A start-up that surveys buildings by day and watches them by night needs an indoor mapping and patrol robot. It drives itself through lobbies, corridors and offices, records the shape and colour of everything around it, ceilings included, and reports what has changed. Its first units must reach pilot customers soon, and their remarks will change details, so later batches must be easy to alter.

It works among the public on hard floors and short carpet, at 5 to 35 °C, in ordinary dust. It passes 800 mm doors, turns round in narrow corridors and returns to charge by itself. It must notice open stairs and halt before them. The emergency stop follows ISO 13850, and only a deliberate act restarts the robot. One person must be able to push a dead robot aside. Survey results must stay true after a sensor is exchanged or a cover removed.

The maker is a small robotics firm with its own assembly and test room. Local suppliers offer casting, machining, moulding, sheet metal work, welding, printing, plastic forming, painting and circuit boards.

| Need | Target or limit |
|---|---|
| Volume | 20 a year |
| Running time | 4 h at an average draw of 150 W |
| Battery voltage, to suit the owner's chargers | 25.6 V nominal |
| Travelling speed | at least 1.0 m/s |
| Width | at most 620 mm |
| Circle for turning on the spot | at most 900 mm |
| Height | at most 1,450 mm |
| Mass, for a lift by two people | at most 55 kg |
| Height of the all-round survey view, above desks and chairs | at least 1,050 mm |
| Ramps; door thresholds | 1:12; 12 mm |
| Halt from 1.0 m/s, staying upright | within 0.5 m |
| Push on the emergency stop | 300 N without damage |

The designer's answer:

**A tall tower on a narrow track**

The brief asks for a high view on a narrow footprint, so tipping and vibration lead the design. I size the drives for the full 55 kg: 135 N on each of four wheels. On a 1:12 ramp, with 0.5 m/s² and a rolling coefficient of 0.03, the robot needs 45 + 27.5 + 16 = 89 N.

The obvious base has two driven wheels and casters. With half the weight on 75 mm casters, a 12 mm threshold asks for 270 × 27.5/25.5 = 291 N of push. The driven pair grips with only 0.7 × 270 = 189 N, so it stalls. Four driven 204 mm wheels climb the same step with 135 N × 48 mm = 6.5 N m each and a friction of 48/90 = 0.53.

They steer by driving the two sides at different speeds. Steered wheels would scrub less, but each needs another axis and room to swing. With a 468 mm track and a 360 mm wheelbase, scrubbing takes 0.7 × 135 × 180/295 × 0.102 = 5.9 N m a wheel. I accept that. The width is 550 mm over the hub caps, and the tyre shoulders sweep a 756 mm circle.

Four wheels on a rigid frame would rock on uneven floors and shake the survey, so each wheel is sprung. Two equal arms, 90 mm long and 68 mm apart, keep it upright through 16 mm up and 8 mm down. The damper stands over the outer pivots and carries the weight directly; the arms carry the wheel's overhang. At three times the standing load that is 405 × 74/68 = 441 N an arm, or 220 N on each 6 mm pivot, about 4 MPa on its plastic bush. The spring gives 9.1 N/mm and the damper 500 N s/m, just under critical for the 8.9 kg that each spring carries.

**Everything on the wheel's axis**

A motor fixed in the frame would need a jointed shaft to follow the wheel. I put motor, brake and encoder in line with the wheel instead, between the forked arms. A frameless 0.42 N m motor through a 25:1 planetary reducer gives 0.42 × 25 × 0.85 = 8.9 N m, above both the step and the scrub. At 3,000 rpm the wheel turns at 120 rpm, which is 1.28 m/s.

The motor's peak would make 21 N m, more than the reducer's 15 N m rating. A standing wheel slips at about 0.7 × 135 × 0.102 = 9.6 N m, but a jammed one does not, so the driver's current limit holds the motor to 0.6 N m. That is 0.6 × 25 = 15 N m even without friction, and 12.8 N m with it.

Two 6004 bearings sit in a turned housing inside the rim. The tyre's middle plane, 234 mm out, falls within the outer bearing, so the reducer's gears carry little but torque. Its case passes the wheel's load on to the knuckle. The knuckle is milled from aluminium and is both motor housing and suspension upright. Axle and rotor shaft are 42CrMo4; the hub is 7075.

Spring-applied brakes of 0.12 N m act through the reducers: 4 × 0.12 × 25/0.102 = 118 N, or 0.27 g at my 45 kg estimate. Gear friction brings that to about 0.3 g. I estimate the centre of gravity near 320 mm, so the wheels lift at about 180/320 = 0.56 g. A stronger brake would use up that margin. A release switch, fed by the battery's own auxiliary output, frees the wheels with the main switch off.

**A frame that keeps the survey true**

Floor and deck are 5 mm aluminium plates, joined by four 10 mm bulkheads that carry the arms. Laser cutting suits 20 sets a year and lets a hole move in the next batch; the accurate holes are reamed in jigs. The 7 kg battery lies low, between the axles.

The tower's skin could carry the head, but then every removed cover would disturb the sensors. I use an 80 × 80 aluminium profile, 836 mm long. Even a plain 80 mm tube with a 2 mm wall would bend only 0.05 mm under a 4 kg head at 0.3 g; the deck's flexing below it adds about 0.2 mm up there. Its slots also take electronics, covers and stop button.

One lidar turning about a vertical axis sees all round, but only a band. A second turns about a horizontal axis and sweeps floor, walls and ceiling as the robot drives. Five fisheye cameras, 72° apart, add colour. All refer to one head plate, and two pins fix each camera's saddle. The upper lidar's seat stands on five pillars: three take screws and two carry pins, 114 mm apart. Screws alone, in holes 0.5 mm wider, could let it come back turned by 0.5/114, or 44 mm at 10 m; the pins' play of about 0.05 mm leaves 4 mm. The seat itself is the jig when its pillars are screwed down. The upper lidar looks out at 1,202 mm, and its hood ends at 1,272 mm.

**Skin for twenty robots**

Moulding tools for covers this size make no sense at 20 a year while details still change. Large, simple shells are vacuum formed in ABS. The tower's covers are halves, so each leaves its form sideways and comes off without lifting the head. Nose, tail, head and recess carry bosses, dishes and undercuts, so they are sintered in PA12. Doors and wheel wells are aluminium sheet.

**Power, air and leads**

The bought 25.6 V, 30 Ah pack holds 768 Wh. Using 80 % of it gives 614/150 = 4.1 h. Two pads under the front axle meet the dock at up to 10 A.

An 80 mm fan draws air through the left door, as seen from ahead, and a filter, up the tower and out at the rear. If 10 l/s gets through, 150 W warms it by 150/(1.2 × 0.01 × 1,005) = 12 K.

Each drive has one 6.5 mm cable with a loop for the wheel's travel. The head's leads are strapped to both sides of the mast.

The stop button opens a two-channel relay that cuts drive torque, brake supply and the motor contactor. Only the start button resets it. Time-of-flight sensors look 45° down beside each wheel and see floor up to 201/tan 22.5° = 485 mm away.

**Building it and opening it**

Each drive is built on the bench. Bulkheads and posts go on the floor plate, the drives are hung, and the deck closes the box with the mast already on it. Racks, boards and leads follow, then nose and tail, then the base shell, lowered over the mast. Lugs, collar, recess and stop button come next, then the head, and the tower's covers after it. Last come battery, filter, doors and wheels. In service the battery slides out at the right, seen from ahead; fuses and filter are behind the left door.

**Against the brief**

- Volume of 20 a year: met; no piece needs a hard moulding or casting tool. Not costed.
- Running time: 4.1 h on paper against 4 h, which leaves little for a cold or aged pack; to be tested at 5 °C, with a larger pack if it falls short. Voltage: met, 25.6 V.
- Speed: met, 1.28 m/s at the motor's rated speed, against 1.0 m/s.
- Width 550 mm of 620 mm, which also passes 800 mm doors, turning circle 756 mm of 900 mm, height 1,272 mm of 1,450 mm: met.
- Mass: about 45 kg by estimate; to be weighed.
- Survey view: met, 1,202 mm against 1,050 mm, and clear all round. There is no satellite antenna above the lidar: it is of little use indoors, and its 2.5 mm lead, 55 mm ahead of the lidar's axis, would hide about 3°.
- Ramp and threshold: torque suffices, 8.9 N m a wheel against 6.5 N m on the step; grip to be tested, as is turning on short carpet.
- Halt: 1²/(2 × 2.6) = 0.19 m plus reaction time. Down a 1:12 ramp at 55 kg it is 55/(2 × (118 − 45)) = 0.38 m, which leaves 0.12 s to react; to be tested, as is halting at stairs.
- Pushing a dead robot aside: the release frees the wheels, but turning it drags two tyres sideways, 0.7 × 441/2 × 360/450 = 123 N at the nose. With a flat battery the brakes must be overcome, about 118/0.85 = 140 N low on the base; to be tested.
- Survey true after an exchange or a removed cover: to be tested. The tower's covers leave the sensors alone, but the head's housing comes off only after the top lidar and the cameras, and the base shell, with nose and tail below it, only after the whole head plate. The cameras' pins must first be driven out. The top lidar's seat returns on its pins to about 4 mm at 10 m, but a new lidar can sit turned on it by 0.2/32, or 62 mm at 10 m. Each such job therefore ends with a calibration on fixed targets, which takes this out.
- Watching by night: the lidars need no light, but the cameras do, and the model has only a 2 W light bar. It needs lamps before release, unless the buyer can keep the rooms lit, which is still to be asked.
- Docking, dust and rooms at 5 to 35 °C: to be tested.
- ISO 13850: the circuit is laid out for it; to be validated.
- Stop button, 300 N: missed for a steady push, because the robot tips over first. The parts themselves would hold: the 4 mm bracket sees 300 × 80/4 over 84 mm³, or 71 MPa. The mast sees about 12 MPa and the deck about 80 MPa, taking only the bulkheads' 170 mm of width, less two screw holes. The weakest of their alloys yields at about 160 MPa.

The tower itself is the weak spot. With the brakes on, a steady push of 441 × 180/880 = 90 N at the stop button begins to tip it, before the brakes yield. Pressing the button should need less, but leaning on it does not. Even on free wheels, 441 × 180/(880 − 320) = 142 N up there would tip it, and from the side 441 × 234/880 = 117 N does. Before release it needs a longer wheelbase and a wider track, as far as the 900 mm circle and 620 mm of width allow, low ballast within the 55 kg, brakes that yield before it tips but still halt it in time, and a stop button that is pressed downward between the axles, where 300 N cannot tip it; a leaning test must settle the rest. There is only one stop button, at the rear, and no touch bumper: near obstacles are left to sonars and range finders. Before release the front needs a stop button too, and both ends a touch bumper that opens the relay and does not hide the floor from the sensors beside the wheels; its give limits the speed near people, still to be worked out. Pilot sites must judge all three, once these are fitted. The model has none of the changes named here yet: it still has the old wheelbase, track, brakes and rear stop button, and it lacks the ballast, the front stop button and the touch bumpers.

design.py (build123d, millimetres) builds the pieces and their assembly, and ends with product, the parts list, where each made piece names the folder of its shop programs. Its other words: bodies: what moves as one, the first standing still; joins: how the copies of a body hold; joints: a tree, each at 0 in the pose drawn; stops: copies that meet at the end of a range; loops: pins that close a linkage; couples: gears, screws, belts and cables; rolls: how it runs on the floor; springs: their two ends; cables: drawn only; order: each copy with the way it comes from, and how far; show: about six seconds of the product at work; along: threaded on before the wire is fixed; yearly: how many are made in a year; spec: the ratings, loads, sizes and flows of such a product; drives: what moves each axis; tolerances: datums, sizes and fits that matter, by piece. Part 1 of 5:

FILE: design.py
"""Indoor mapping robot: a sensor tower on four sprung wheel drives. It drives toward -y and steers by the difference of its two sides."""

import functools
import math
from typing import NamedTuple

from build123d import *


# ---------------------------------------------------------------- sizes: wheels and suspension
HEIGHT = 1272
WHEEL_D, TYRE_W, TYRE_RIBS = 204, 60, 72
TRACK, WHEELBASE = 468, 360
AXLE_Z = WHEEL_D / 2
ARM_L, ARM_T, ARM_LEG, ARM_BAR = 90, 12, 10, 14  # two equal arms make a parallelogram
PIVOT_X = 160  # outer pivots
ARM_LEVELS = (-28, 40)  # lower and upper pivots, from the axle
BUMP, DROOP = 16, 8  # the wheel's travel up and down
BUMP_SWING, DROOP_SWING = (math.degrees(math.asin(travel / ARM_L)) for travel in (BUMP, DROOP))
BOND, SLIP = 0.03, 0.02  # play of a seat that is bonded with retaining compound, and of a keyed one
GRIP, ROTOR_GRIP, BUSH_GRIP = 0.01, 0.005, 0.04  # interference of a wheel bearing, of a rotor bearing, and of a plastic bush as it is sold
PIVOT_SHOULDER, PIVOT_SUNK = 16, 4  # each pivot's shoulder stands in a socket, which takes the side load off its undercut
BUSH_BORE, BUSH_D, BUSH_L, BUSH_FLANGE, SIDE_PLAY = 6, 8, 10, 1, 0.2
SPRING_D, SPRING_WIRE, SPRING_COILS, SPRING_FREE, SPRING_L = 26, 2.8, 5.5, 56.5, 47  # 9.1 N/mm, 87 N as it stands
BUFFER_D, BUFFER_H, DROOP_X = 16, 12, 105
DAMPER_L, DAMPER_D, DAMPER_BODY, DAMPER_ROD, DAMPER_EYE, DAMPER_EYE_W = 88, 18, 40, 5, 12, 10  # coil-over damper, from eye to eye as it stands
SPRING_SEAT_D, SPRING_SEAT_UP, SPRING_SPIGOT, BUMP_RING, DAMPER_HOLE = 28, 11, 2, 5, 30  # the hole in the deck passes the spring's collar
DAMPER_LEVEL, DAMPER_PIN, CLEVIS_GAP, CLEVIS_T = 56, 20, 10.4, 14  # its lower eye above the axle, and the forks that hold both eyes
CLEVIS_W = 2 * DAMPER_PIN - CLEVIS_GAP
DAMPER_BODY_UP = SPRING_SEAT_UP + SPRING_SPIGOT + BUMP_RING + BUMP
MOUNT_L, MOUNT_FOOT, MOUNT_T, MOUNT_PITCH = 54, 12.5, 10, 42  # the damper's bridge on the deck; its foot and fillet stay below the pin's head

# ---------------------------------------------------------------- sizes: one wheel drive; each *_AT is a distance from the robot's middle plane
KNUCKLE_AT, KNUCKLE_L, KNUCKLE_W, KNUCKLE_TOP, KNUCKLE_BOTTOM = 136, 38, 58, 48, -34
STATOR_D, STATOR_BORE, STACK, WINDING, ROTOR_BORE, AIR_GAP = 50, 35, 14, 4, 26, 0.6  # frameless motor 50 x 14
STATOR_AT = KNUCKLE_AT + 10.5
MOTOR_TORQUE, MOTOR_PEAK, MOTOR_RPM, RATIO, EFFICIENCY = 0.42, 0.6, 3000, 25, 0.85  # the motor could peak at 1.0; the driver's current limit spares the reducer
ROTOR_BEARING, WHEEL_BEARING = (8, 11.5, 19, 6), (20, 27, 42, 12)  # 698 and 6004: bore, inner ring, outside, width
FRONT_BEARING_AT = STATOR_AT + STACK + WINDING + 1
SHIELD_D, SHIELD_T, SHIELD_PILOT, SHIELD_PCD = 67, 5, 4, 60
WAVE_D, WAVE_BORE, WAVE_T, WAVE_H = 18.6, 15.3, 0.25, 1  # wave washer behind the rear rotor bearing, 1.9 high when free
BREATHER_D, BREATHER_H, BREATHER_AT = 10, 4, 144
SHIELD_AT = KNUCKLE_AT - SHIELD_T
REAR_BEARING_AT = KNUCKLE_AT + SHIELD_PILOT - ROTOR_BEARING[3]
BRAKE_D, BRAKE_L, BRAKE_PCD, BRAKE_ANGLES = 46, 25, 40, (90, 210, 330)
LEAD_PCD, LEAD_ANGLES, LEAD_BUSH_D = 43.5, (10, 30, 50, 270), 4.5  # where the three phase leads and the Hall lead pass the end shield
ENCODER_D, ENCODER_L, ENCODER_EAR, ENCODER_ANGLES = 30, 11, 2.5, (0, 180)
MAGNET_D, MAGNET_L, MAGNET_BORE = 14, 7.5, 6  # the encoder's hub, which bottoms on the shaft's end
END_COVER_AT, END_COVER_D, END_COVER_WALL, END_COVER_FLANGE = 82, 54, 2, 2.5
GLAND_D, GLAND_THREAD, GLAND_H, DRIVE_CABLE_D = 12, 6, 19, 6.5  # brass gland M12 x 1.5
SHAFT_AT, SHAFT_END, STUB_D, FLAT = 99, 185, 6, 0.5  # rotor shaft
END_FLOAT = 0.8  # room along the rotor shaft for the brake disc and the sun gear, which slide on its flats
REDUCER_AT, REDUCER_L, REDUCER_D, REDUCER_SPIGOT = KNUCKLE_AT + KNUCKLE_L, 36, 54, 16
REDUCER_FOOT, REDUCER_PCD, REDUCER_ANGLES = 6, 64, (40, 140, 220, 320)  # its square input flange, screwed to the knuckle from outside
FLANGE_D, FLANGE_PCD, FLANGE_ANGLES, REDUCER_FLANGE, HOUSING_FLANGE = 84, 72, range(0, 360, 90), 8, 10
HOUSING_AT, HOUSING_END, BEARINGS_AT = 196, 245, 215
CLIP_AT, CLIP_GROOVE, CLIP_SLOT = BEARINGS_AT + 2 * WHEEL_BEARING[3], 44.5, 1.85  # DIN 472 42 x 1.75
AXLE_AT, AXLE_END, DRIVE_END_D, COLLAR_D, COLLAR_L = 196.5, 262.5, 14, 26, 4
DRIVE_KEY, HUB_KEY = (5, 12, 3, 203.5), (6, 14, 3.5, 254.5)  # DIN 6885 A: width, length, depth in the shaft, place
HUB_AT, HUB_L, HUB_D, HUB_FLANGE, HUB_PILOT, HUB_KEYWAY, WHEEL_PCD = 246, 18, 74, 10, 36, 12.8, 60
RIM_D, RIM_FLANGE_D, RIM_WALL, RIM_WEB, BEAD_W, DISC_T = 110, 128, 3, 4, 52, 5  # two-part rim
BEAD_FREE, BEAD_BORE = 56, 107  # the tyre's beads before the rim squeezes and stretches them
RIM_AT, DISC_AT = TRACK / 2 - BEAD_W / 2 - RIM_WALL, TRACK / 2 + BEAD_W / 2
HUB_CAP_D, HUB_CAP_END = 46, 275
HUB_CAP_T, AXLE_WASHER = 2, (23, 8.4, 4)  # DIN 6340: it spans the hub's bore
LEG_IN = KNUCKLE_W / 2 + SIDE_PLAY + BUSH_FLANGE  # from the axle to an arm's leg
LEG_OUT = LEG_IN + ARM_LEG
BULKHEAD_IN = LEG_OUT + SIDE_PLAY + BUSH_FLANGE

# ---------------------------------------------------------------- sizes: frame, all
PLATE, FLOOR_Z, DECK_Z = 5, 50, 222
FLOOR_TOP, DECK_TOP = FLOOR_Z + PLATE, DECK_Z + PLATE
BAY_H = DECK_Z - FLOOR_TOP
BULKHEAD_W, BULKHEAD_T, BULKHEAD_RAIL, BULKHEAD_WINDOW, BULKHEAD_SCREW_X, BULKHEAD_DOWEL_X = 170, 10, 20, 110, 45, 65
DOWEL_D, DOWEL_L, DOWEL_TIGHT, DOWEL_FREE, DOWEL_LOOSE = 4, 10, 3.98, 4.03, 4.2  # ISO 2338 m6; its holes: pressed, slipped in, and in covers and brackets
DIAMOND_D, DIAMOND_LAND, DIAMOND_W = 3.97, 0.6, 3  # of each pair of dowels one is a diamond pin, which lets their distance be 0.17 off
WAIST_X, WAIST_Y = 195, 103
POST_T, POST_W, POST_Y = 12, 30, 76.5
PILLAR_D, PILLAR_L = 12, 82
MAST_W, MAST_WALL, MAST_PORT, MAST_CORNER = 80, 2, 20, 35  # light profile 80 x 80 of the 40 series: slots and core bores on a 40 grid, and a small bore in each corner
SLOT_W, SLOT_LIP, SLOT_ROOM, SLOT_SIDE, SLOT_DEEP = 8.2, 4.5, 20, 7, 12.2  # slot 8
FOOT_W, FOOT_T, FOOT_PITCH = 160, 10, 130
MAST_Z = DECK_TOP + FOOT_T
BATTERY_L, BATTERY_W, BATTERY_H = 300, 120, 150
TRAY_T, TRAY_SIDE, TRAY_PLAY, TRAY_TONGUE = 3, 35, 1, 108
CLAMP_W, CLAMP_FOOT, CLAMP_LIP, KEEPER_STEP = 60, 32, 18, 40
PAD_W, PAD_T, PAD_SQUEEZED, PAD_UP = 25, 6, 4, 58  # foam on both ends of the battery
RACK_W, RACK_H, RACK_T, RACK_FLANGE, RACK_Z = 180, 290, 2, 20, MAST_Z  # the racks stand on the mast's foot
BOARD_W, BOARD_H, BOARD_T, BOARD_R, BOARD_PITCH, BOARD_Z, STANDOFF_H = 110, 90, 1.6, 3, (100, 80), 335, 8
BOARD_PLUGS = {"fan": (-38, -35), "light": (-26, -35), "CAN": (-11, -35), "belt": (6, -35), "floor": (23, -35), "supply": (38, -35), "rear": (20, -10), "safety": (-34, 35), "start": (-16, 35), "computer": (-46, -4)}
FAN_W, FAN_T, FAN_PITCH, FAN_BORE, FILTER_T, GUARD_T = 80, 25, 71.5, 76, 6, 5
FAN_X = FAN_W / 2 + 0.5 - WAIST_X  # the filter lies under the deck, just behind the left door
HOLDER_WALL, HOLDER_LIP, HOLDER_EAR, FILTER_PLAY = 2, 4, 11, 0.3
INLET_W, INLET_H, INLET_Z = 90, 5, range(28, 70, 10)  # air slots in the left door, from its middle
RUN_X, STRAP_Z, STRAP_W = MAST_W / 2 + 3, (770, 960), 16  # the head's cables are strapped to the mast's sides
DECK_CABLES, FUSE_CABLES, GROMMET_HOLE, GROMMET_BORE = (30, 104), (-164, 71), 25, 22
PLUG_HOLE = 10  # passes a lead with its plug on; a split grommet closes it
MODULES = {  # length between the ears, width, height
    "Motor driver": (110, 56, 24), "Converter": (106, 60, 30), "Safety relay": (90, 45, 28), "Contactor": (60, 36, 38), "Fuse box": (100, 30, 22), "Regulator": (100, 44, 24),
    "Radio modem": (90, 56, 24), "Network switch": (104, 70, 26), "Computer": (170, 170, 45), "Dock contacts": (76, 30, 16),
}
EAR, EAR_T = 12, 3
DOCK_BOSS, DOCK_PAD, DOCK_PITCH, DOCK_PROUD = (70, 24), (24, 20), 40, 2  # two pads under the front axle meet the dock's sprung contacts

# ---------------------------------------------------------------- sizes: skin
WALL, SEAM, WIDE_SEAM, TAPE_T = 3, 0.4, 1, 0.5  # the wide seam lies between covers that seat on different pieces
PAINT_T = 0.06  # primer and top coat, on which the covers' screws bear
OVAL_RADII, OVAL_ANGLES = (330, 155, 750), (22, 80)  # the base in plan, 459 by 542: end, corner and side arcs, and where they meet
BELT_TOP, BELT_DRAFT, CREASE_R, SHOULDER_Z, SHOULDER_R, LIP_R = 260, 2, 8, 312, 155, 130
SENSOR_Z, SONAR_X, SONAR_D = 243, (76, 150), 20
RANGER, DOCK_EYE, DOCK_EYE_Z = (22, 12), (30, 15), 187
CLIFF_AT, CLIFF_DOWN, CLIFF_OUT = (150, 219, 201), 45, 20  # a cliff sensor beside each wheel; its 45 degree field sees the tyre's track up to 490 ahead
CLIFF_D, CLIFF_L, CLIFF_POD_D, CLIFF_BEND = 12, 12, 18, 22
BELT_BEND, SERVICE_LOOP = 34, (80, 160)  # where a lead turns behind a sensor of the belt, and the inner corner of a cliff lead's slack on the deck
NOSE_W, NOSE_SETBACK, NOSE_CORNER, NOSE_CREASE, NOSE_TUCK, NOSE_SKIRT_Z = 274, 6, 16, 89, 8, 170
NOSE_SCREW = (60, 240)
WINDOW_W, WINDOW_H, WINDOW_Z, WINDOW_Y, PANE_T, LENS_PITCH, EYE_D = 104, 40, 116, 259.5, 2, 32, 22
SERVICE_W, SERVICE_H, SERVICE_Z, SERVICE_Y, SERVICE_PITCH, SERVICE_ROW, SHEET = 124, 76, 165, 254, 34, 15, 2
SLEEVE_TOP, SLEEVE_R0, SLEEVE_R1 = 628, 153, 130
LIGHT_W, LIGHT_H, LIGHT_DEEP = 140, 8, 10
COLUMN_R, COLUMN_TOP = 112, 1036
SEAM_ANGLE, LUG_SCREW_Z, SLEEVE_SCREW_Z, COLUMN_SCREW_Z = 10, 326, 616, (640, 1024)  # cover screws beside the side seams
LUG_T, LUG_ANGLE, SHELL_PILLAR_R = 4, 35, 139.5
COLLAR_Z, COLLAR_SCREW_Z, COLLAR_WEB = 585, 595, 4
COLLAR_WINDOW, COLLAR_WINDOW_AT, COLLAR_WINDOW_SHIFT = (40, 76), 72, 8
RECESS_W, RECESS_R, RECESS_Z0, RECESS_Z1, RECESS_RIM, RECESS_BROW, RAMP_Y0, RAMP_Y1 = 108, 10, 610, 821, 2.5, 6, -119, -52
LEAN = math.degrees(math.atan2(RAMP_Y1 - RAMP_Y0, RECESS_Z1 - RECESS_Z0))
LINER_WALL, RAMP_KNEE_Y = 3, -96
PANEL_L, PANEL_W0, PANEL_W1, PANEL_T, PANEL_UP, BUTTON_UP, BUTTON_D = 160, 100, 88, 3, 114, 108, 36  # *_UP: along the ramp from its foot
LINER_SCREW_Z, LINER_LUG_W = 842, 56
STOP_Z, STOP_Y, STOP_HOLE, BUTTON_HOLE = 880, 104, 46, 22.3  # stop button at the rear
STOP_BRACKET_W, STOP_BRACKET_H, STOP_BRACKET_T, STOP_FOOT = 54, 80, 4, 30
VENT_W, VENT_H, VENT_Z = 80, 6, range(950, 1000, 12)  # air outlet at the rear
HEAD_R, CHIN_TOP, CHIN_R, HEAD_TOP, HEAD_SEAM_Y, LID_FLAT_R, LID_DOME_R = 139, 1056, 6, 1136, 8, 70, 130
POD_W, POD_TOP, POD_Y, FRONT_LIDAR_Z = 114, 1060, -143, 1004
CAMERA_Z, CAMERA_ANGLES = 1097.5, range(0, 360, 72)
SCOOP_W, SCOOP_H, SCOOP_FLOOR, BEZEL_D, BEZEL_END, LENS_D, LENS_END = 98, 66, 128, 52, 146, 30, 148
CAMERA_W, CAMERA_L, CAMERA_AT = 29, 40, 62
SADDLE_W, SADDLE_L, SADDLE_AT, SADDLE_PITCH, SADDLE_DOWEL = 50, 28, 90, 40, (9, 19)
CARRIER_R, CARRIER_TOP = 117, CAMERA_Z - CAMERA_W / 2 - PLATE
CARRIER_Z, SEAT_Z, SEAT_R = CARRIER_TOP - PLATE, CARRIER_TOP + PILLAR_L, 68
HEAD_PILLAR_R, TAB_R, TAB_W, TAB_T, TAB_ANGLES, AERIAL_R, HEAD_CABLE_R = 60, 108, 24, 5, range(36, 360, 72), 84, 83
LID_TOP = SEAT_Z + PLATE + WALL
LIDAR_D, LIDAR_WINDOW_D, LIDAR_BASE, LIDAR_WINDOW, LIDAR_L, LIDAR_PCD, LIDAR_PILOT = 87, 84, 23, 28, 69, 64, 20
FRONT_LIDAR_Y, BRACKET_W, BRACKET_T, BRACKET_R, BRACKET_END = -121, 84, 4, 30, -62
HOOD_D, HOOD_L, HOOD_Z = 98, 56, SEAT_Z + PLATE + LIDAR_BASE + LIDAR_WINDOW

# ---------------------------------------------------------------- threads and screws
PITCH = {3: 0.5, 4: 0.7, 5: 0.8, 6: 1, 8: 1.25, GLAND_D: 1.5}
CLEAR = {3: 3.4, 4: 4.5, 5: 5.5, 6: 6.6, 8: 9}
KEY_SIZE = {3: 2.5, 4: 3, 5: 4, 6: 5, 8: 6}
BUTTON_KEY = {3: 2, 4: 2.5, 5: 3, 6: 4, 8: 5}
CAP_HEAD = {3: 5.5, 4: 7, 5: 8.5}
BUTTON_HEAD = {3: 5.7, 4: 7.6, 5: 9.5, 6: 10.5, 8: 14}
SCREWS = {
    "Reducer screw, thread lock": "ISO4762 M5x16", "Housing screw, thread lock": "ISO4762 M5x16", "Brake screw, thread lock": "ISO4762 M3x30", "End cover screw, thread lock": "ISO4762 M3x16",
    "Axle screw, thread lock": "ISO7380 M8x16", "Wheel screw, thread lock": "ISO7380 M6x16", "Floor screw, thread lock": "ISO7380 M5x16", "Deck screw, thread lock": "ISO7380 M5x16",
    "Mount screw, thread lock": "ISO7380 M5x16", "Pillar screw": "ISO7380 M5x16", "Shell screw, nylon patch": "ISO7380 M5x16", "Seat screw": "ISO10642 M5x16",
    "Mast screw": "ISO7380 M8x25", "Foot screw": "ISO7380 M8x16", "Carrier screw": "ISO7380 M8x25", "Tray screw": "ISO10642 M4x8",
    "Clamp screw": "ISO7380 M4x8", "Module screw, nylon patch": "ISO7380 M4x8", "Fan screw, nylon patch": "ISO4762 M4x35", "Rack screw": "ISO7380 M5x12",
    "Stop bracket screw": "ISO7380 M5x12", "Collar screw, thread lock": "ISO7380 M5x16", "Liner screw, thread lock": "ISO7380 M5x16", "Board screw": "ISO7380 M3x6",
    "Nose screw": "ISO7380 M4x10", "Door screw": "ISO7380 M4x8", "Well screw": "ISO7380 M4x8", "Service panel screw": "ISO7380 M3x6",
    "Depth camera screw": "ISO4762 M3x16", "Cover screw": "ISO7380 M3x8", "Head screw, thread lock": "ISO7380 M4x10", "Lid screw": "ISO7380 M3x8",
    "Camera screw": "ISO10642 M3x10", "Saddle screw": "ISO4762 M3x10", "Lidar screw": "ISO4762 M3x10", "Bracket screw": "ISO7380 M4x8",
    "Inertial unit screw": "ISO7380 M3x8", "Hood screw, thread lock": "ISO4026 M4x5", "Encoder screw, thread lock": "ISO4762 M3x6",
    "Magnet screw, thread lock": "ISO4026 M3x4", "Keeper screw": "ISO7380 M4x8", "Holder screw, nylon patch": "ISO7380 M4x8",
}

X, Y, Z = Vector(1, 0, 0), Vector(0, 1, 0), Vector(0, 0, 1)
SIDES = (1, -1)
BASE = (Align.CENTER, Align.CENTER, Align.MIN)
TOP = (Align.CENTER, Align.CENTER, Align.MAX)


class Bore(NamedTuple):
    """A hole: its mouth, the way it runs, diameter and depth. kind: "plain", "drilled" (too close for the laser), "ream" (through), "pin" (reamed 1.5 and drilled 2 deeper than its dowel goes), "tap" (through) or "blind" (tapped, drilled three pitches deeper)."""

    at: tuple
    along: Vector
    d: float
    depth: float
    kind: str = "plain"
    sink: float = 0

    @property
    def mouth(self):
        """Where a screw's head bears, with its shank in the hole."""
        return Plane(self.at, z_dir=-self.along).location


def polar(r, angle, z=0.0):
    return r * math.cos(math.radians(angle)), r * math.sin(math.radians(angle)), z


def bearing_of(r, angle, z=0.0):
    """A point at an angle from straight ahead."""
    return polar(r, angle - 90, z)


def circle_of(pcd, z, angles=(45, 135, 225, 315)):
    return [polar(pcd / 2, a, z) for a in angles]


def mirrored(x, y, z):
    return [(a * x, b * y, z) for b in (-1, 1) for a in SIDES]


def clearance(points, along, size, depth, sunk=False):
    return [Bore(p, along, CLEAR[size], depth, sink=2.24 * size * sunk) for p in points]


def tapped(points, along, size, depth, kind="tap"):
    return [Bore(p, along, size, depth, kind) for p in points]


def reamed(points, along, d, depth, kind="ream"):
    return [Bore(p, along, d, depth, kind) for p in points]


def clevis_holes(at):
    """For a damper's pin along x through this point: its shoulder fits one cheek, and its thread the other."""
    cheek = (CLEVIS_W - CLEVIS_GAP) / 2
    return reamed([tuple(Vector(at) + X * CLEVIS_W / 2)], -X, BUSH_BORE + 0.02, cheek) + tapped([tuple(Vector(at) - X * CLEVIS_W / 2)], X, 5, cheek)


def pivot_taps(sockets):
    """M5 in the floors of these sockets."""
    return [Bore(tuple(Vector(s.at) + s.along * s.depth), s.along, 5, 11, "blind") for s in sockets]


def at_level(points, z):
    return [(p[0], p[1], z) for p in points]


def drill(holes):
    """Cuts the holes in the piece that is being built."""
    for hole in holes:
        with Locations(hole.mouth):
            Cylinder(hole.d / 2, hole.depth, align=TOP, mode=Mode.SUBTRACT)
            if hole.kind == "blind":
                Cylinder((hole.d - PITCH[hole.d]) / 2, hole.depth + 3 * PITCH[hole.d], align=TOP, mode=Mode.SUBTRACT)
            if hole.kind == "pin":
                Cylinder(hole.d / 2, hole.depth + 1.5, align=TOP, mode=Mode.SUBTRACT)
                Cylinder((DOWEL_D - 0.2) / 2, hole.depth + 2, align=TOP, mode=Mode.SUBTRACT)
                with Locations((0, 0, -hole.depth - 2)):
                    Cone(0, (DOWEL_D - 0.2) / 2, 0.3 * (DOWEL_D - 0.2), align=TOP, mode=Mode.SUBTRACT)
            if hole.sink:
                Cone(hole.d / 2, hole.sink / 2, (hole.sink - hole.d) / 2, align=TOP, mode=Mode.SUBTRACT)


def turned(*corners):
    """The half section of a round piece, from corners (diameter, z) or (diameter, z, chamfer)."""
    with BuildSketch(Plane.XZ) as half:
        with BuildLine():
            Polyline([(c[0] / 2, c[1]) for c in corners], close=True)
        make_face()
        for d, z, size in (c for c in corners if len(c) > 2):
            chamfer(half.vertices().sort_by_distance((d / 2, z))[0], size)
    return half.sketch


def folded(corners, t, radius, plane=Plane.XY):
    """The section of a strip of thickness t that is bent with this inner radius, from the corners of its middle line."""
    with BuildSketch(plane) as section:
        with BuildLine():
            FilletPolyline(corners, radius=radius + t / 2)
        trace(line_width=t)
    return section.sketch


def end_centre_y(radii):
    """Where the centre of an oval's front arc lies."""
    end, corner, side = radii
    return (end - corner) * math.cos(math.radians(OVAL_ANGLES[0])) - (side - corner) * math.cos(math.radians(OVAL_ANGLES[1]))


def oval(z, grow=0.0, radii=OVAL_RADII):
    """The base's plan at a height: eight arcs that run into one another."""
    a, b = OVAL_ANGLES
    end, corner, side = radii
    end_centre = Vector(0, end_centre_y(radii))
    corner_centre = end_centre + Vector(bearing_of(end - corner, a))
    side_centre = corner_centre - Vector(bearing_of(side - corner, b))
    with BuildSketch(Plane.XY.offset(z)) as plan:
        with BuildLine():
            for way in SIDES:
                turn = 90 - 90 * way
                CenterArc(end_centre * way, end + grow, turn - 90 - a, 2 * a)
                CenterArc(corner_centre * way, corner + grow, turn - 90 + a, b - a)
                CenterArc(side_centre * way, side + grow, turn - 90 + b, 180 - 2 * b)
                CenterArc(Vector(corner_centre.X, -corner_centre.Y) * way, corner + grow, turn + 90 - b, b - a)
        make_face()
    return plan.sketch


def on_belt(x):
    """The point of the belt's front that lies x to the side, at the sensors' height; its z points out of the wall."""
    a, (end, corner, _) = OVAL_ANGLES[0], OVAL_RADII
    centre, r = Vector(0, END_CENTRE_Y), end
    if abs(x) > end * math.sin(math.radians(a)):
        centre, r = centre + Vector(bearing_of(end - corner, math.copysign(a, x))), corner
    r -= BELT_DRAFT * (SENSOR_Z - DECK_Z) / (BELT_TOP - DECK_Z)
    out = Vector(bearing_of(1, math.degrees(math.asin((x - centre.X) / r))))
    return Plane(centre + out * r + Z * SENSOR_Z, x_dir=Z.cross(out), z_dir=out + Z * (BELT_DRAFT / (BELT_TOP - DECK_Z)))


def nose_plan(z, inset=0.0):
    """The lower body's plan, from nose to tail."""
    r = OVAL_RADII[0] - NOSE_SETBACK - inset
    with BuildSketch(Plane.XY.offset(z)) as plan:
        Rectangle(NOSE_W - 2 * inset, 2 * r)
        for way in SIDES:
            with Locations((0, way * END_CENTRE_Y)):
                Circle(r, mode=Mode.INTERSECT)
        fillet(plan.vertices(), NOSE_CORNER - inset)
    return plan.sketch


def sleeve_r(z):
    return SLEEVE_R0 + (SLEEVE_R1 - SLEEVE_R0) * (z - SHOULDER_Z) / (SLEEVE_TOP - SHOULDER_Z)


def seam_holes(r, z, taper=0.0):
    """The four cover screws at one height, two beside each side seam; the front ones come first."""
    angles = (90 - SEAM_ANGLE, SEAM_ANGLE - 90, 90 + SEAM_ANGLE, -90 - SEAM_ANGLE)
    return [Bore(bearing_of(r, a, z), -Vector(bearing_of(1, a, taper)).normalized(), CLEAR[3], WALL + 1) for a in angles]


def insert_holes(holes):
    """Pockets for M3 heat-set inserts behind the cover's holes."""
    return [Bore(tuple(Vector(h.at) + h.along * WALL), h.along, 4, 7) for h in holes]


def in_piece(place, holes):
    """Holes given on the robot, in the coordinates of the piece that stands at this place."""
    own = Plane(place)
    return [h._replace(at=tuple(own.to_local_coords(Vector(h.at))), along=own.to_local_coords(own.origin + h.along)) for h in holes]


END_CENTRE_Y = end_centre_y(OVAL_RADII)
SLEEVE_TAPER = (SLEEVE_R0 - SLEEVE_R1) / (SLEEVE_TOP - SHOULDER_Z)

# ---------------------------------------------------------------- places
WHEELS = [(side, y) for y in (-WHEELBASE / 2, WHEELBASE / 2) for side in SIDES]
CORNERS = [Plane((0, y, AXLE_Z), x_dir=Y * side, z_dir=X * side).location for side, y in WHEELS]  # z runs outward along the axle, y up
ENDS = [Rot(0, 0, 0), Rot(0, 0, 180)]  # front and rear, or right and left
BULKHEAD_Y = [way * WHEELBASE / 2 + side * (BULKHEAD_IN + BULKHEAD_T / 2) for way in (-1, 1) for side in (-1, 1)]
BULKHEADS = [Plane((0, y + BULKHEAD_T / 2, FLOOR_TOP), x_dir=X, z_dir=-Y).location for y in BULKHEAD_Y]
ARMS = [[Pos(side * (PIVOT_X - ARM_L), y, AXLE_Z + level) * Rot(0, 0, 90 - 90 * side) for side, y in WHEELS] for level in ARM_LEVELS]
POST_AT = mirrored(WAIST_X - POST_T / 2, POST_Y, FLOOR_TOP)
POSTS = [Pos(x, y, z) * Rot(0, 0, 0 if y > 0 else 180) for x, y, z in POST_AT]
WELLS = [Pos(0, 0, (FLOOR_Z + DECK_Z) / 2) * end * flip for end in ENDS for flip in (Rot(0, 0, 0), Rot(180, 0, 0))]
DOORS = [end * Plane((WAIST_X, 0, (FLOOR_Z + DECK_Z) / 2), x_dir=Y, z_dir=X).location for end in ENDS]
RACKS = [end * Pos(0, -MAST_W / 2, RACK_Z) for end in ENDS]
DAMPER_Z = AXLE_Z + DAMPER_LEVEL
DAMPERS = [Pos(side * PIVOT_X, y, DAMPER_Z) for side, y in WHEELS]  # at the lower eye
MOUNTS = [Plane((side * PIVOT_X, y, DECK_TOP), x_dir=Y * math.copysign(1, y), z_dir=X * math.copysign(1, y)).location * Pos(0, 0, -MOUNT_T / 2) for side, y in WHEELS]
CLAMP_AT, KEEPER_AT = ENDS[1] * Pos(0, 0, FLOOR_TOP), Pos(0, 0, FLOOR_TOP)
CLAMP_X = BATTERY_L / 2 + PAD_SQUEEZED + TRAY_T / 2  # the middle of the clamp's and the keeper's upright
MODULE_AT = {
    "Motor driver": [end * Pos(0, -96, FLOOR_TOP) for end in ENDS], "Converter": [Pos(135, 0, DECK_TOP) * Rot(0, 0, 90)], "Safety relay": [Pos(0, 180, DECK_TOP) * ENDS[1]],
    "Contactor": [Pos(-100, 120, DECK_TOP) * ENDS[1]], "Regulator": [Pos(116, 120, DECK_TOP) * ENDS[1]], "Radio modem": [Pos(0, -180, DECK_TOP)],
    "Network switch": [Plane((0, -MAST_W / 2 - RACK_T, 445), x_dir=X, z_dir=-Y).location], "Computer": [Plane((0, MAST_W / 2 + RACK_T, 405), x_dir=Z, z_dir=Y).location],
    "Fuse box": [Plane((-CLAMP_X - TRAY_T / 2, 0, 138), x_dir=Z, z_dir=-X).location], "Dock contacts": [Pos(0, -WHEELBASE / 2, FLOOR_TOP)],
}
HOLDER_AT = Pos(FAN_X, 0, DECK_Z)
CLIFFS = [Plane((side * CLIFF_AT[0], -CLIFF_AT[1], CLIFF_AT[2]), z_dir=bearing_of(1, side * CLIFF_OUT, -math.tan(math.radians(CLIFF_DOWN)))).location for side in SIDES]  # on the nose
CLIFF_PLACES = [end * place for end in ENDS for place in CLIFFS]
CLIFF_GROMMETS = [(*tuple((place * Pos(0, 0, -CLIFF_BEND)).position)[:2], DECK_TOP) for place in CLIFF_PLACES]
BOARD_AT = Plane((0, -MAST_W / 2 - RACK_T - STANDOFF_H, BOARD_Z), x_dir=X, z_dir=-Y).location
RAMP = Plane((0, RAMP_Y0, RECESS_Z0), x_dir=X, z_dir=polar(1, -90)).rotated((-LEAN, 0, 0))  # the recess's back wall; y runs up it
SERVICE_AT = Plane((0, SERVICE_Y, SERVICE_Z), x_dir=-X, z_dir=Y).location
STOP_AT = Plane((0, STOP_Y, STOP_Z), x_dir=-X, z_dir=Y).location
SADDLES = [Rot(0, 0, a - 90) * Pos(SADDLE_AT, 0, CARRIER_TOP) for a in CAMERA_ANGLES]
CAMERAS = [Plane(bearing_of(CAMERA_AT, a, CAMERA_Z), x_dir=polar(1, a), z_dir=bearing_of(1, a)).location for a in CAMERA_ANGLES]
LIDARS = [Pos(0, 0, SEAT_Z + PLATE), Plane((0, FRONT_LIDAR_Y, FRONT_LIDAR_Z), x_dir=X, z_dir=-Y).location]
SHELL_PILLARS = [bearing_of(SHELL_PILLAR_R, side * 90 + way * LUG_ANGLE, DECK_TOP) for side in SIDES for way in SIDES]
HEAD_PILLARS = [bearing_of(HEAD_PILLAR_R, a, CARRIER_TOP) for a in TAB_ANGLES]
PIN_PILLARS = HEAD_PILLARS[1::2]  # these two locate the top lidar's seat; the other three hold it down
DECK_GROMMETS = mirrored(*DECK_CABLES, DECK_TOP) + [(*FUSE_CABLES, DECK_TOP)]
HEAD_GROMMETS = [bearing_of(HEAD_CABLE_R, side * TAB_ANGLES[1], CARRIER_TOP) for side in SIDES]
PANEL_UNITS = {"Main switch": (22, 32, 42), "Charge socket": (20, 24, 14), "Service port": (16, 22, 24), "Brake release": (16, 22, 30)}  # thread, body, depth
KEY_NOTCH = (3.2, 13)  # IEC 60947-5-1: width and reach of the notch that keeps a 22 mm switch from turning
PANEL_LAYOUT = dict(zip(PANEL_UNITS, ((-SERVICE_PITCH, 0), (0, 0), (SERVICE_PITCH, SERVICE_ROW), (SERVICE_PITCH, -SERVICE_ROW))))
PANEL_UNIT_AT = {name: SERVICE_AT * Pos(at) for name, at in PANEL_LAYOUT.items()}


def ear_holes(name):
    """Where a boxed unit is screwed down."""
    length, width, _ = MODULES[name]
    rows = (-60, 60) if name == "Computer" else (0,)
    return clearance([(side * (length + EAR) / 2, y, EAR_T) for y in rows for side in SIDES], -Z, 4, EAR_T)


def under(places, holes, drop):
    """The points of the robot that lie this far down the holes of the pieces at these places."""
    return [tuple((place * h.mouth * Pos(0, 0, -drop)).position) for place in places for h in holes]


def module_points(*names):
    return [p for name in names for p in under(MODULE_AT[name], ear_holes(name), EAR_T)]


# ---------------------------------------------------------------- holes, each in its piece's coordinates
PIVOT_Z = PIVOT_X - KNUCKLE_AT
KNUCKLE_SOCKETS = [Bore((side * KNUCKLE_W / 2, level, PIVOT_Z), X * -side, BUSH_BORE, PIVOT_SUNK) for level in ARM_LEVELS for side in SIDES]
KNUCKLE_PIVOTS = pivot_taps(KNUCKLE_SOCKETS)
KNUCKLE_TAPS = tapped(circle_of(SHIELD_PCD, 0), Z, 3, 10, "blind")
KNUCKLE_REDUCER = tapped(circle_of(REDUCER_PCD, KNUCKLE_L, REDUCER_ANGLES), -Z, 5, 12, "blind")
KNUCKLE_BREATHERS = [Bore((side * KNUCKLE_W / 2, 0, BREATHER_AT - KNUCKLE_AT), X * -side, 5, (KNUCKLE_W - STATOR_D) / 2 + 0.5, "tap") for side in SIDES]
KNUCKLE_CLEVIS = clevis_holes((0, DAMPER_LEVEL, PIVOT_Z))
MOUNT_EYE = DAMPER_Z + DAMPER_L - DECK_TOP
MOUNT_CLEVIS = clevis_holes((0, MOUNT_EYE, MOUNT_T / 2))
MOUNT_TAPS = tapped([(side * MOUNT_PITCH / 2, 0, MOUNT_T / 2) for side in SIDES], Y, 5, MOUNT_FOOT)
SHIELD_HOLES = clearance(circle_of(SHIELD_PCD, 0), Z, 3, SHIELD_T) + tapped(circle_of(BRAKE_PCD, 0, BRAKE_ANGLES), Z, 3, SHIELD_T + SHIELD_PILOT)
SHIELD_LEADS = [Bore(p, Z, LEAD_BUSH_D, SHIELD_T + SHIELD_PILOT) for p in circle_of(LEAD_PCD, 0, LEAD_ANGLES)]
SHIELD_HOLES += SHIELD_LEADS
END_COVER_L = SHIELD_AT - END_COVER_AT
END_COVER_HOLES = clearance(circle_of(SHIELD_PCD, END_COVER_L), -Z, 3, END_COVER_FLANGE) + tapped([(0, 0, 0)], Z, GLAND_D, GLAND_THREAD)
HOUSING_HOLES = clearance(circle_of(FLANGE_PCD, 0, FLANGE_ANGLES), Z, 5, HOUSING_FLANGE)
AXLE_TAP = tapped([(0, 0, AXLE_END - AXLE_AT)], -Z, 8, 16, "blind")
HUB_HOLES = tapped(circle_of(WHEEL_PCD, 0), Z, 6, HUB_FLANGE)
RIM_HOLES = clearance(circle_of(WHEEL_PCD, DISC_AT - RIM_AT), -Z, 6, RIM_WEB)
DISC_HOLES = clearance(circle_of(WHEEL_PCD, DISC_T), -Z, 6, DISC_T)
ARM_BUSH_HOLE = [Bore((ARM_L, LEG_OUT, 0), -Y, BUSH_D, 2 * LEG_OUT, "ream")]
ARM_SOCKETS = [Bore((0, side * LEG_OUT, 0), Y * -side, BUSH_BORE, PIVOT_SUNK) for side in SIDES]
ARM_TAPS = pivot_taps(ARM_SOCKETS)
PILLAR_TAPS = tapped([(0, 0, 0)], Z, 5, 13, "blind") + tapped([(0, 0, PILLAR_L)], -Z, 5, 13, "blind")
PILLAR_PIN = reamed([(0, 0, PILLAR_L)], -Z, DOWEL_TIGHT, DOWEL_L / 2, "pin")

BULKHEAD_BUSHES = [Bore((side * (PIVOT_X - ARM_L), AXLE_Z + level - FLOOR_TOP, BULKHEAD_T), -Z, BUSH_D, BULKHEAD_T, "ream") for level in ARM_LEVELS for side in SIDES]
BULKHEAD_TAPS = [h for y, way in ((0, Y), (BAY_H, -Y)) for h in tapped([(side * BULKHEAD_SCREW_X, y, BULKHEAD_T / 2) for side in SIDES], way, 5, 13, "blind")]
BULKHEAD_DOWELS = reamed([(side * BULKHEAD_DOWEL_X, 0, BULKHEAD_T / 2) for side in SIDES], Y, DOWEL_TIGHT, DOWEL_L / 2, "pin") + reamed([(0, BAY_H, BULKHEAD_T / 2)], -Y, DOWEL_TIGHT, DOWEL_L / 2, "pin")
DEPTH_CAMERA_HOLES = clearance([(side * 22.5, WINDOW_Z - FLOOR_TOP, 0) for side in SIDES], Z, 3, BULKHEAD_T)
PANEL_SCREW_DZ, DOOR_SCREW_Y, WELL_SCREW_Y = 66, 68, 85
PANEL_SCREW_Z = [(FLOOR_Z + DECK_Z) / 2 + way * PANEL_SCREW_DZ for way in SIDES]
POST_TAPS = tapped([(0, 0, 0)], Z, 5, 13, "blind") + tapped([(0, 0, BAY_H)], -Z, 5, 13, "blind")
POST_TAPS += tapped([(POST_T / 2, y - POST_Y, z - FLOOR_TOP) for y in (DOOR_SCREW_Y, WELL_SCREW_Y) for z in PANEL_SCREW_Z], -X, 4, POST_T)
DOOR_HOLES = clearance(mirrored(DOOR_SCREW_Y, PANEL_SCREW_DZ, SHEET), -Z, 4, SHEET)
WELL_HOLES = clearance([(WAIST_X + SHEET, WELL_SCREW_Y, way * PANEL_SCREW_DZ) for way in SIDES], -X, 4, SHEET)
FRAME_POINTS = [(side * BULKHEAD_SCREW_X, y) for y in BULKHEAD_Y for side in SIDES] + POST_AT
TRAY_SINKS = clearance(mirrored(120, 35, TRAY_T), -Z, 4, TRAY_T, sunk=True)
CLAMP_HOLES = clearance([(BATTERY_L / 2 + CLAMP_FOOT - 10, side * 18, TRAY_T) for side in SIDES], -Z, 4, TRAY_T)
STANDOFF_D, CLINCH_D = 4.2, 5.4  # holes for self-clinching M3 standoffs and M4 nuts
CLAMP_NUTS = in_piece(CLAMP_AT, [Bore(p, X, CLINCH_D, TRAY_T, "drilled") for p in module_points("Fuse box")])
KEEPER_NUTS = [Bore((WAIST_X, side * 18, KEEPER_STEP / 2), -X, CLINCH_D, TRAY_T, "drilled") for side in SIDES]
DOOR_KEEPER = in_piece(DOORS[0], clearance(under([KEEPER_AT], KEEPER_NUTS, -SHEET), -X, 4, SHEET))
HOLDER_HOLES = clearance([(0, side * (FAN_W + HOLDER_EAR + 2 * HOLDER_WALL + 1) / 2, -EAR_T) for side in SIDES], Z, 4, EAR_T)
FLOOR_FRAME = clearance(at_level(FRAME_POINTS, 0), Z, 5, PLATE)
FLOOR_TRAY = tapped(at_level([h.at for h in TRAY_SINKS], PLATE), -Z, 4, PLATE)
FLOOR_CLAMP = tapped(at_level(under([CLAMP_AT], CLAMP_HOLES, 0), PLATE), -Z, 4, PLATE)
FLOOR_NOSE = clearance(mirrored(*NOSE_SCREW, 0), Z, 4, PLATE)
FLOOR_TAPS = tapped(at_level(module_points("Motor driver", "Dock contacts"), PLATE), -Z, 4, PLATE)
FLOOR_DOWELS = reamed(at_level(under(BULKHEADS, BULKHEAD_DOWELS[:2], 0), PLATE), -Z, DOWEL_FREE, PLATE)
DECK_FRAME = clearance(at_level(FRAME_POINTS, PLATE), -Z, 5, PLATE)
DECK_MOUNTS = clearance(at_level(under(MOUNTS, MOUNT_TAPS, 0), 0), Z, 5, PLATE)
DECK_NOSE = clearance(mirrored(*NOSE_SCREW, PLATE), -Z, 4, PLATE)
DECK_FOOT = clearance(mirrored(FOOT_PITCH / 2, FOOT_PITCH / 2, 0), Z, 8, PLATE)
DECK_PILLARS = clearance(at_level(SHELL_PILLARS, 0), Z, 5, PLATE)
FAN_POINTS = [(FAN_X + x, y, z) for x, y, z in mirrored(FAN_PITCH / 2, FAN_PITCH / 2, PLATE)]
DECK_MODULES = ("Converter", "Safety relay", "Contactor", "Regulator", "Radio modem")
DECK_TAPS = tapped(at_level(module_points(*DECK_MODULES) + under([HOLDER_AT], HOLDER_HOLES, 0), PLATE) + FAN_POINTS, -Z, 4, PLATE)
FOOT_DOWELS = reamed([(side * FOOT_PITCH / 2, 0, 0) for side in SIDES], Z, DOWEL_TIGHT, FOOT_T)
DECK_DOWELS = reamed(at_level(under(BULKHEADS, BULKHEAD_DOWELS[2:], 0) + [h.at for h in FOOT_DOWELS], PLATE), -Z, DOWEL_FREE, PLATE)
MAST_L = CARRIER_Z - MAST_Z
MAST_POINTS = mirrored(MAST_PORT, MAST_PORT, 0)
MAST_TAPS = tapped(MAST_POINTS, Z, 8, 23) + tapped(at_level(MAST_POINTS, MAST_L), -Z, 8, 23)
MAST_CORNERS = [(side * MAST_CORNER, side * MAST_CORNER, 0) for side in SIDES]
MAST_DOWELS = reamed(MAST_CORNERS, Z, DOWEL_TIGHT, DOWEL_L / 2, "pin") + reamed(at_level(MAST_CORNERS, MAST_L), -Z, DOWEL_TIGHT, DOWEL_L / 2, "pin")
FOOT_HOLES = clearance(MAST_POINTS, Z, 8, FOOT_T)
FOOT_MAST = reamed(MAST_CORNERS, Z, DOWEL_FREE, FOOT_T)
FOOT_TAPS = tapped([h.at for h in DECK_FOOT], Z, 8, FOOT_T)
BOARD_HOLES = [Bore(p, -Z, 3.2, BOARD_T) for p in mirrored(BOARD_PITCH[0] / 2, BOARD_PITCH[1] / 2, BOARD_T)]
RACK_HOLES = clearance([(side * MAST_PORT, -RACK_T, z) for z in (15, RACK_H - 15) for side in SIDES], Y, 5, RACK_T)
RACK_STANDOFFS = in_piece(RACKS[0], [Bore(p, Y, STANDOFF_D, RACK_T, "drilled") for p in under([BOARD_AT], BOARD_HOLES, BOARD_T + STANDOFF_H)])
RACK_NUTS = [in_piece(rack, [Bore(p, way, CLINCH_D, RACK_T, "drilled") for p in module_points(name)]) for rack, way, name in zip(RACKS, (Y, -Y), ("Network switch", "Computer"))]
RACK_CLINCHED = RACK_STANDOFFS + RACK_NUTS[0] + RACK_NUTS[1]
STOP_DEEP = STOP_Y - MAST_W / 2
STOP_SCREW_UP = STOP_BRACKET_H / 2 + STOP_FOOT - 10
STOP_BRACKET_HOLES = clearance(mirrored(MAST_PORT, STOP_SCREW_UP, STOP_BRACKET_T - STOP_DEEP), -Z, 5, STOP_BRACKET_T)
STOP_BRACKET_DOWEL = [Bore((0, STOP_SCREW_UP, STOP_BRACKET_T - STOP_DEEP), -Z, DOWEL_LOOSE, STOP_BRACKET_T, "drilled")]
SERVICE_HOLES = clearance(mirrored(SERVICE_W / 2 - 6, SERVICE_H / 2 - 6, SHEET), -Z, 3, SHEET)

SADDLE_HOLES = clearance([(0, side * SADDLE_PITCH / 2, PLATE) for side in SIDES], -Z, 3, PLATE)
SADDLE_SINKS = clearance([(way * 7, 0, 0) for way in SIDES], Z, 3, PLATE, sunk=True)
SADDLE_DOWELS = reamed([(side * SADDLE_DOWEL[0], side * SADDLE_DOWEL[1], PLATE) for side in SIDES], -Z, DOWEL_FREE, PLATE)
BRACKET_HOLES = clearance([(side * 33, y, CARRIER_Z - BRACKET_T - FRONT_LIDAR_Z) for y in (-72 - FRONT_LIDAR_Y, -98 - FRONT_LIDAR_Y) for side in SIDES], Z, 4, BRACKET_T)
BRACKET_DOWELS = reamed([tuple((Vector(a.at) + Vector(b.at)) / 2) for a, b in zip(BRACKET_HOLES, BRACKET_HOLES[2:])], Z, DOWEL_FREE, BRACKET_T)
BRACKET_RELIEF = [Bore((side * SADDLE_PITCH / 2, -SADDLE_AT - FRONT_LIDAR_Y, CARRIER_Z - BRACKET_T - FRONT_LIDAR_Z), Z, 5, BRACKET_T) for side in SIDES]  # room for the tips of the front saddle's screws
BRACKET_LIDAR = clearance([(x, BRACKET_T, y) for x, y, _ in circle_of(LIDAR_PCD, 0)], -Y, 3, BRACKET_T)
BRACKET_AT = Pos(0, FRONT_LIDAR_Y, FRONT_LIDAR_Z)
INERTIAL_HOLES = clearance([(side * 18, 0, EAR_T) for side in SIDES], -Z, 3, EAR_T)
TAB_HOLES = clearance([bearing_of(TAB_R, a, CARRIER_TOP + TAB_T) for a in TAB_ANGLES], -Z, 4, TAB_T)
AERIALS = [bearing_of(AERIAL_R, side * TAB_ANGLES[0], CARRIER_TOP) for side in SIDES]
CARRIER_MAST = clearance(at_level(MAST_POINTS, PLATE), -Z, 8, PLATE)
CARRIER_PILLARS = clearance(at_level(HEAD_PILLARS, 0), Z, 5, PLATE)
CARRIER_DOWELS = reamed(at_level(under(SADDLES, SADDLE_DOWELS, 0) + under([BRACKET_AT], BRACKET_DOWELS, 0), PLATE), -Z, DOWEL_TIGHT, PLATE) + reamed(at_level(MAST_CORNERS, PLATE), -Z, DOWEL_FREE, PLATE)
CARRIER_TAPS = tapped(at_level(under(SADDLES, SADDLE_HOLES, 0) + [h.at for h in INERTIAL_HOLES], PLATE), -Z, 3, PLATE)
CARRIER_TAPS += tapped(at_level(under([BRACKET_AT], BRACKET_HOLES, 0) + [h.at for h in TAB_HOLES], PLATE), -Z, 4, PLATE) + tapped(at_level(AERIALS, PLATE), -Z, 6, PLATE)
LID_POINTS = [bearing_of(HEAD_PILLAR_R, a) for a in CAMERA_ANGLES[1:]]
LID_HOLES = clearance(at_level(LID_POINTS, LID_TOP), -Z, 3, WALL)
SEAT_DOWELS = reamed(at_level(PIN_PILLARS, PLATE), -Z, DOWEL_FREE, PLATE)
SEAT_SINKS = clearance(at_level(HEAD_PILLARS[::2], PLATE), -Z, 5, PLATE, sunk=True)
SEAT_LIDAR = clearance(circle_of(LIDAR_PCD, 0), Z, 3, PLATE)
SEAT_HOLES = tapped(at_level(LID_POINTS, PLATE), -Z, 3, PLATE) + SEAT_DOWELS + [Bore((0, 0, PLATE), -Z, LIDAR_PILOT, PLATE, "ream")]
HOOD_TAPS = [Bore(bearing_of(HOOD_D / 2, a, 9), -Vector(bearing_of(1, a)), 4, 7, "tap") for a in (60, 180, 300)]

SHELL_HOLES = clearance(at_level(SHELL_PILLARS, SHOULDER_Z), -Z, 5, WALL)
SONARS = [Plane(end * on_belt(side * x).location) for end in ENDS for x in SONAR_X for side in SIDES]
SONAR_HOLES = [Bore(tuple(p.origin), -p.z_dir, SONAR_D + 0.25, WALL + 2) for p in SONARS]
LUG_HOLES = clearance(at_level(SHELL_PILLARS[:2], SHOULDER_Z + LUG_T), -Z, 5, LUG_T)
SLEEVE_HOLES = [seam_holes(sleeve_r(z), z, SLEEVE_TAPER) for z in (LUG_SCREW_Z, SLEEVE_SCREW_Z)]
COLUMN_HOLES = [seam_holes(COLUMN_R, z) for z in COLUMN_SCREW_Z]
MAST_PAD = 5  # thickness of a printed lug on the mast
COLLAR_HOLES = [Bore((side * MAST_PORT, way * (MAST_W / 2 + MAST_PAD), COLLAR_SCREW_Z), Y * -way, CLEAR[5], MAST_PAD) for way in SIDES for side in SIDES]
COLLAR_DOWELS = [Bore((0, way * (MAST_W / 2 + MAST_PAD), COLLAR_SCREW_Z), Y * -way, DOWEL_LOOSE, MAST_PAD) for way in SIDES]
LINER_HOLES = clearance([(side * MAST_PORT, -MAST_W / 2 - MAST_PAD, LINER_SCREW_Z) for side in SIDES], Y, 5, MAST_PAD)
LINER_DOWEL = [Bore((0, -MAST_W / 2 - MAST_PAD, LINER_SCREW_Z), Y, DOWEL_LOOSE, MAST_PAD)]
MAST_PEGS = [Bore((0, way * MAST_W / 2, z - MAST_Z), Y * -way, DOWEL_TIGHT, MAST_WALL + 1, "ream") for way, z in ((1, COLLAR_SCREW_Z), (-1, COLLAR_SCREW_Z), (-1, LINER_SCREW_Z), (1, STOP_Z + STOP_SCREW_UP))]  # they set the heights
NOSE_INSERTS = [Bore((side * NOSE_SCREW[0], -NOSE_SCREW[1], z), way, 5, 8) for z, way in ((FLOOR_TOP, Z), (DECK_Z, -Z)) for side in SIDES]
SERVICE_INSERTS = [Bore(p, -Y, 4, 6) for p in under([SERVICE_AT], SERVICE_HOLES, SHEET)]
SLOT_NUTS = [rack * h.mouth * Pos(0, 0, -RACK_T) for rack in RACKS for h in RACK_HOLES] + [h.mouth * Pos(0, 0, -MAST_PAD) for h in COLLAR_HOLES + LINER_HOLES]
SLOT_NUTS += [STOP_AT * h.mouth * Pos(0, 0, -STOP_BRACKET_T) for h in STOP_BRACKET_HOLES]


# ================================================================ made pieces: wheel drive and suspension
def knuckle_outline(top=KNUCKLE_TOP):
    with BuildSketch() as plan:
        with Locations((0, (top + KNUCKLE_BOTTOM) / 2)):
            Rectangle(KNUCKLE_W, top - KNUCKLE_BOTTOM)
        fillet(plan.vertices().group_by(Axis.Y)[0], 2)
    return plan.sketch


CLEVIS_TOP = DAMPER_LEVEL + CLEVIS_T / 2


def clevis_outline():
    """The fork on the knuckle's top, before it is slit."""
    with BuildSketch(Plane((0, KNUCKLE_TOP, PIVOT_Z), x_dir=X, z_dir=Y)) as plan:
        RectangleRounded(CLEVIS_W, CLEVIS_T, 1)
    return plan.sketch


STATOR_SEAT, WINDING_ROOM = (STATOR_D + BOND, STATOR_AT + STACK - KNUCKLE_AT), (STATOR_D - 1.2, FRONT_BEARING_AT - KNUCKLE_AT)  # diameter and depth
BEARING_SEAT, LEAD_IN = (ROTOR_BEARING[2] + BOND, WINDING_ROOM[1] + ROTOR_BEARING[3]), 0.5

def make_knuckle():
    """Motor housing and suspension upright in one."""
    with BuildPart() as knuckle:
        extrude(knuckle_outline(), KNUCKLE_L)
        for d, depth in (STATOR_SEAT, WINDING_ROOM, BEARING_SEAT, (REDUCER_SPIGOT, KNUCKLE_L)):
            Cylinder(d / 2, depth, align=BASE, mode=Mode.SUBTRACT)
        for d, z in ((STATOR_SEAT[0], 0), (BEARING_SEAT[0], WINDING_ROOM[1])):
            chamfer(knuckle.edges().filter_by(GeomType.CIRCLE).sort_by_distance((d / 2, 0, z))[0], LEAD_IN)
        extrude(clevis_outline(), CLEVIS_TOP - KNUCKLE_TOP, dir=Y)
        with Locations((0, KNUCKLE_TOP, PIVOT_Z)):
            Box(CLEVIS_GAP, CLEVIS_TOP, CLEVIS_T, align=(Align.CENTER, Align.MIN, Align.CENTER), mode=Mode.SUBTRACT)
        drill(KNUCKLE_REDUCER + KNUCKLE_TAPS + KNUCKLE_SOCKETS + KNUCKLE_PIVOTS + KNUCKLE_BREATHERS + KNUCKLE_CLEVIS)
    return knuckle.part


def rotor_shaft_section():
    bore, ring, _, width = ROTOR_BEARING
    rear, front, rotor, end = (x - SHAFT_AT for x in (REAR_BEARING_AT, FRONT_BEARING_AT, STATOR_AT - 2, SHAFT_END))
    shoulder, seat, journal = rotor + STACK + 4, ROTOR_BORE - BOND, bore + ROTOR_GRIP
    return turned((0, 0), (STUB_D, 0, 0.5), (STUB_D, rear), (journal, rear, 0.4), (journal, rear + width), (ring - 0.5, rear + width), (ring - 0.5, rotor), (seat, rotor, 0.5), (seat, shoulder), (ROTOR_BORE + 2, shoulder),
                  (ROTOR_BORE + 2, front - 1), (ring - 0.5, front - 1), (ring - 0.5, front), (journal, front), (journal, front + width, 0.4), (STUB_D, front + width), (STUB_D, end, 0.5), (0, end))


ROTOR_FLATS = ((0, SHIELD_AT + END_FLOAT - SHAFT_AT), (REDUCER_AT - END_FLOAT - SHAFT_AT, SHAFT_END - SHAFT_AT))  # for brake and encoder, and for the sun gear


def make_rotor_shaft():
    with BuildPart() as shaft:
        revolve(rotor_shaft_section(), Axis.Z)
        for start, end in ROTOR_FLATS:
            with Locations((0, STUB_D - FLAT, start)):
                Box(STUB_D, STUB_D, end - start, align=BASE, mode=Mode.SUBTRACT)
    return shaft.part


def end_shield_section():
    top, shoulder = SHIELD_T + SHIELD_PILOT, REAR_BEARING_AT - SHIELD_AT - WAVE_H  # the rear bearing slides in its seat, pressed by the wave washer
    return turned((14, 0), (SHIELD_D, 0, 0.5), (SHIELD_D, SHIELD_T), (STATOR_D, SHIELD_T), (STATOR_D, top, 0.5), (ROTOR_BEARING[2], top, 0.4), (ROTOR_BEARING[2], shoulder), (14, shoulder))


def make_end_shield():
    """Carries the rear rotor bearing; its outer face is the brake's friction face."""
    with BuildPart() as shield:
        revolve(end_shield_section(), Axis.Z)
        drill(SHIELD_HOLES)
    return shield.part


def end_cover_section():
    inside, flange, core = END_COVER_D - 2 * END_COVER_WALL, END_COVER_L - END_COVER_FLANGE, GLAND_D - PITCH[GLAND_D]
    return turned((core, 0), (END_COVER_D, 0, 1), (END_COVER_D, flange), (SHIELD_D, flange, 0.5), (SHIELD_D, END_COVER_L), (inside, END_COVER_L, 0.5), (inside, GLAND_THREAD), (core, GLAND_THREAD))


def make_end_cover():
    with BuildPart() as cover:
        revolve(end_cover_section(), Axis.Z)
        drill(END_COVER_HOLES)
    return cover.part


def bearing_housing_section():
    pocket, shoulder, clip, end = (x - HOUSING_AT for x in (REDUCER_AT + REDUCER_L + 0.5, BEARINGS_AT, CLIP_AT, HOUSING_END))
    seat, barrel, nose = WHEEL_BEARING[2] - GRIP, REDUCER_D + 7, 53
    return turned((REDUCER_D, 0, 0.5), (FLANGE_D, 0), (FLANGE_D, HOUSING_FLANGE, 1), (barrel, HOUSING_FLANGE), (barrel, shoulder - 1), (nose, shoulder + 3), (nose, end, 1), (seat, end, 0.6),
                  (seat, clip + CLIP_SLOT), (CLIP_GROOVE, clip + CLIP_SLOT), (CLIP_GROOVE, clip), (seat, clip), (seat, shoulder), (WHEEL_BEARING[2] - 6, shoulder), (WHEEL_BEARING[2] - 6, pocket), (REDUCER_D, pocket))


def make_bearing_housing():
    with BuildPart() as housing:
        revolve(bearing_housing_section(), Axis.Z)
        drill(HOUSING_HOLES)
    return housing.part


def axle_section():
    collar, clip, end = (x - AXLE_AT for x in (BEARINGS_AT, CLIP_AT, AXLE_END))
    seat, slip = WHEEL_BEARING[0], SLIP  # the bearings are pressed on; both keyed ends slip into their hubs
    return turned((0, 0), (DRIVE_END_D - slip, 0, 0.5), (DRIVE_END_D - slip, collar - COLLAR_L), (COLLAR_D, collar - COLLAR_L, 0.5), (COLLAR_D, collar), (seat + GRIP, collar), (seat + GRIP, clip), (seat - slip, clip + 1), (seat - slip, end, 0.6), (0, end))


AXLE_KEYS = [Plane((d / 2 - key[2], 0, key[3] - AXLE_AT), x_dir=Z, z_dir=X) for d, key in ((DRIVE_END_D, DRIVE_KEY), (WHEEL_BEARING[0], HUB_KEY))]


def make_axle():
    with BuildPart() as axle:
        revolve(axle_section(), Axis.Z)
        for floor, (width, length, depth, _) in zip(AXLE_KEYS, (DRIVE_KEY, HUB_KEY)):
            with BuildSketch(floor):
                SlotOverall(length, width)
            extrude(amount=depth, mode=Mode.SUBTRACT)
        drill(AXLE_TAP)
    return axle.part


def axle_spacer_section():
    bore, length = WHEEL_BEARING[0] + 0.1, HUB_AT - CLIP_AT
    return turned((bore, 0), (COLLAR_D, 0), (COLLAR_D, length, 0.3), (bore, length, 0.3))


def make_axle_spacer():
    with BuildPart() as spacer:
        revolve(axle_spacer_section(), Axis.Z)
    return spacer.part


def hub_section():
    bore, pilot = WHEEL_BEARING[0], HUB_PILOT - 0.05
    return turned((bore, 0, 0.5), (HUB_D, 0, 0.5), (HUB_D, HUB_FLANGE, 0.5), (pilot, HUB_FLANGE), (pilot, HUB_L, 0.6), (bore, HUB_L, 0.3))


def make_hub():
    with BuildPart() as hub:
        revolve(hub_section(), Axis.Z)
        Box(HUB_KEYWAY, HUB_KEY[0], HUB_L, align=(Align.MIN, Align.CENTER, Align.MIN), mode=Mode.SUBTRACT)
        drill(HUB_HOLES)
    return hub.part
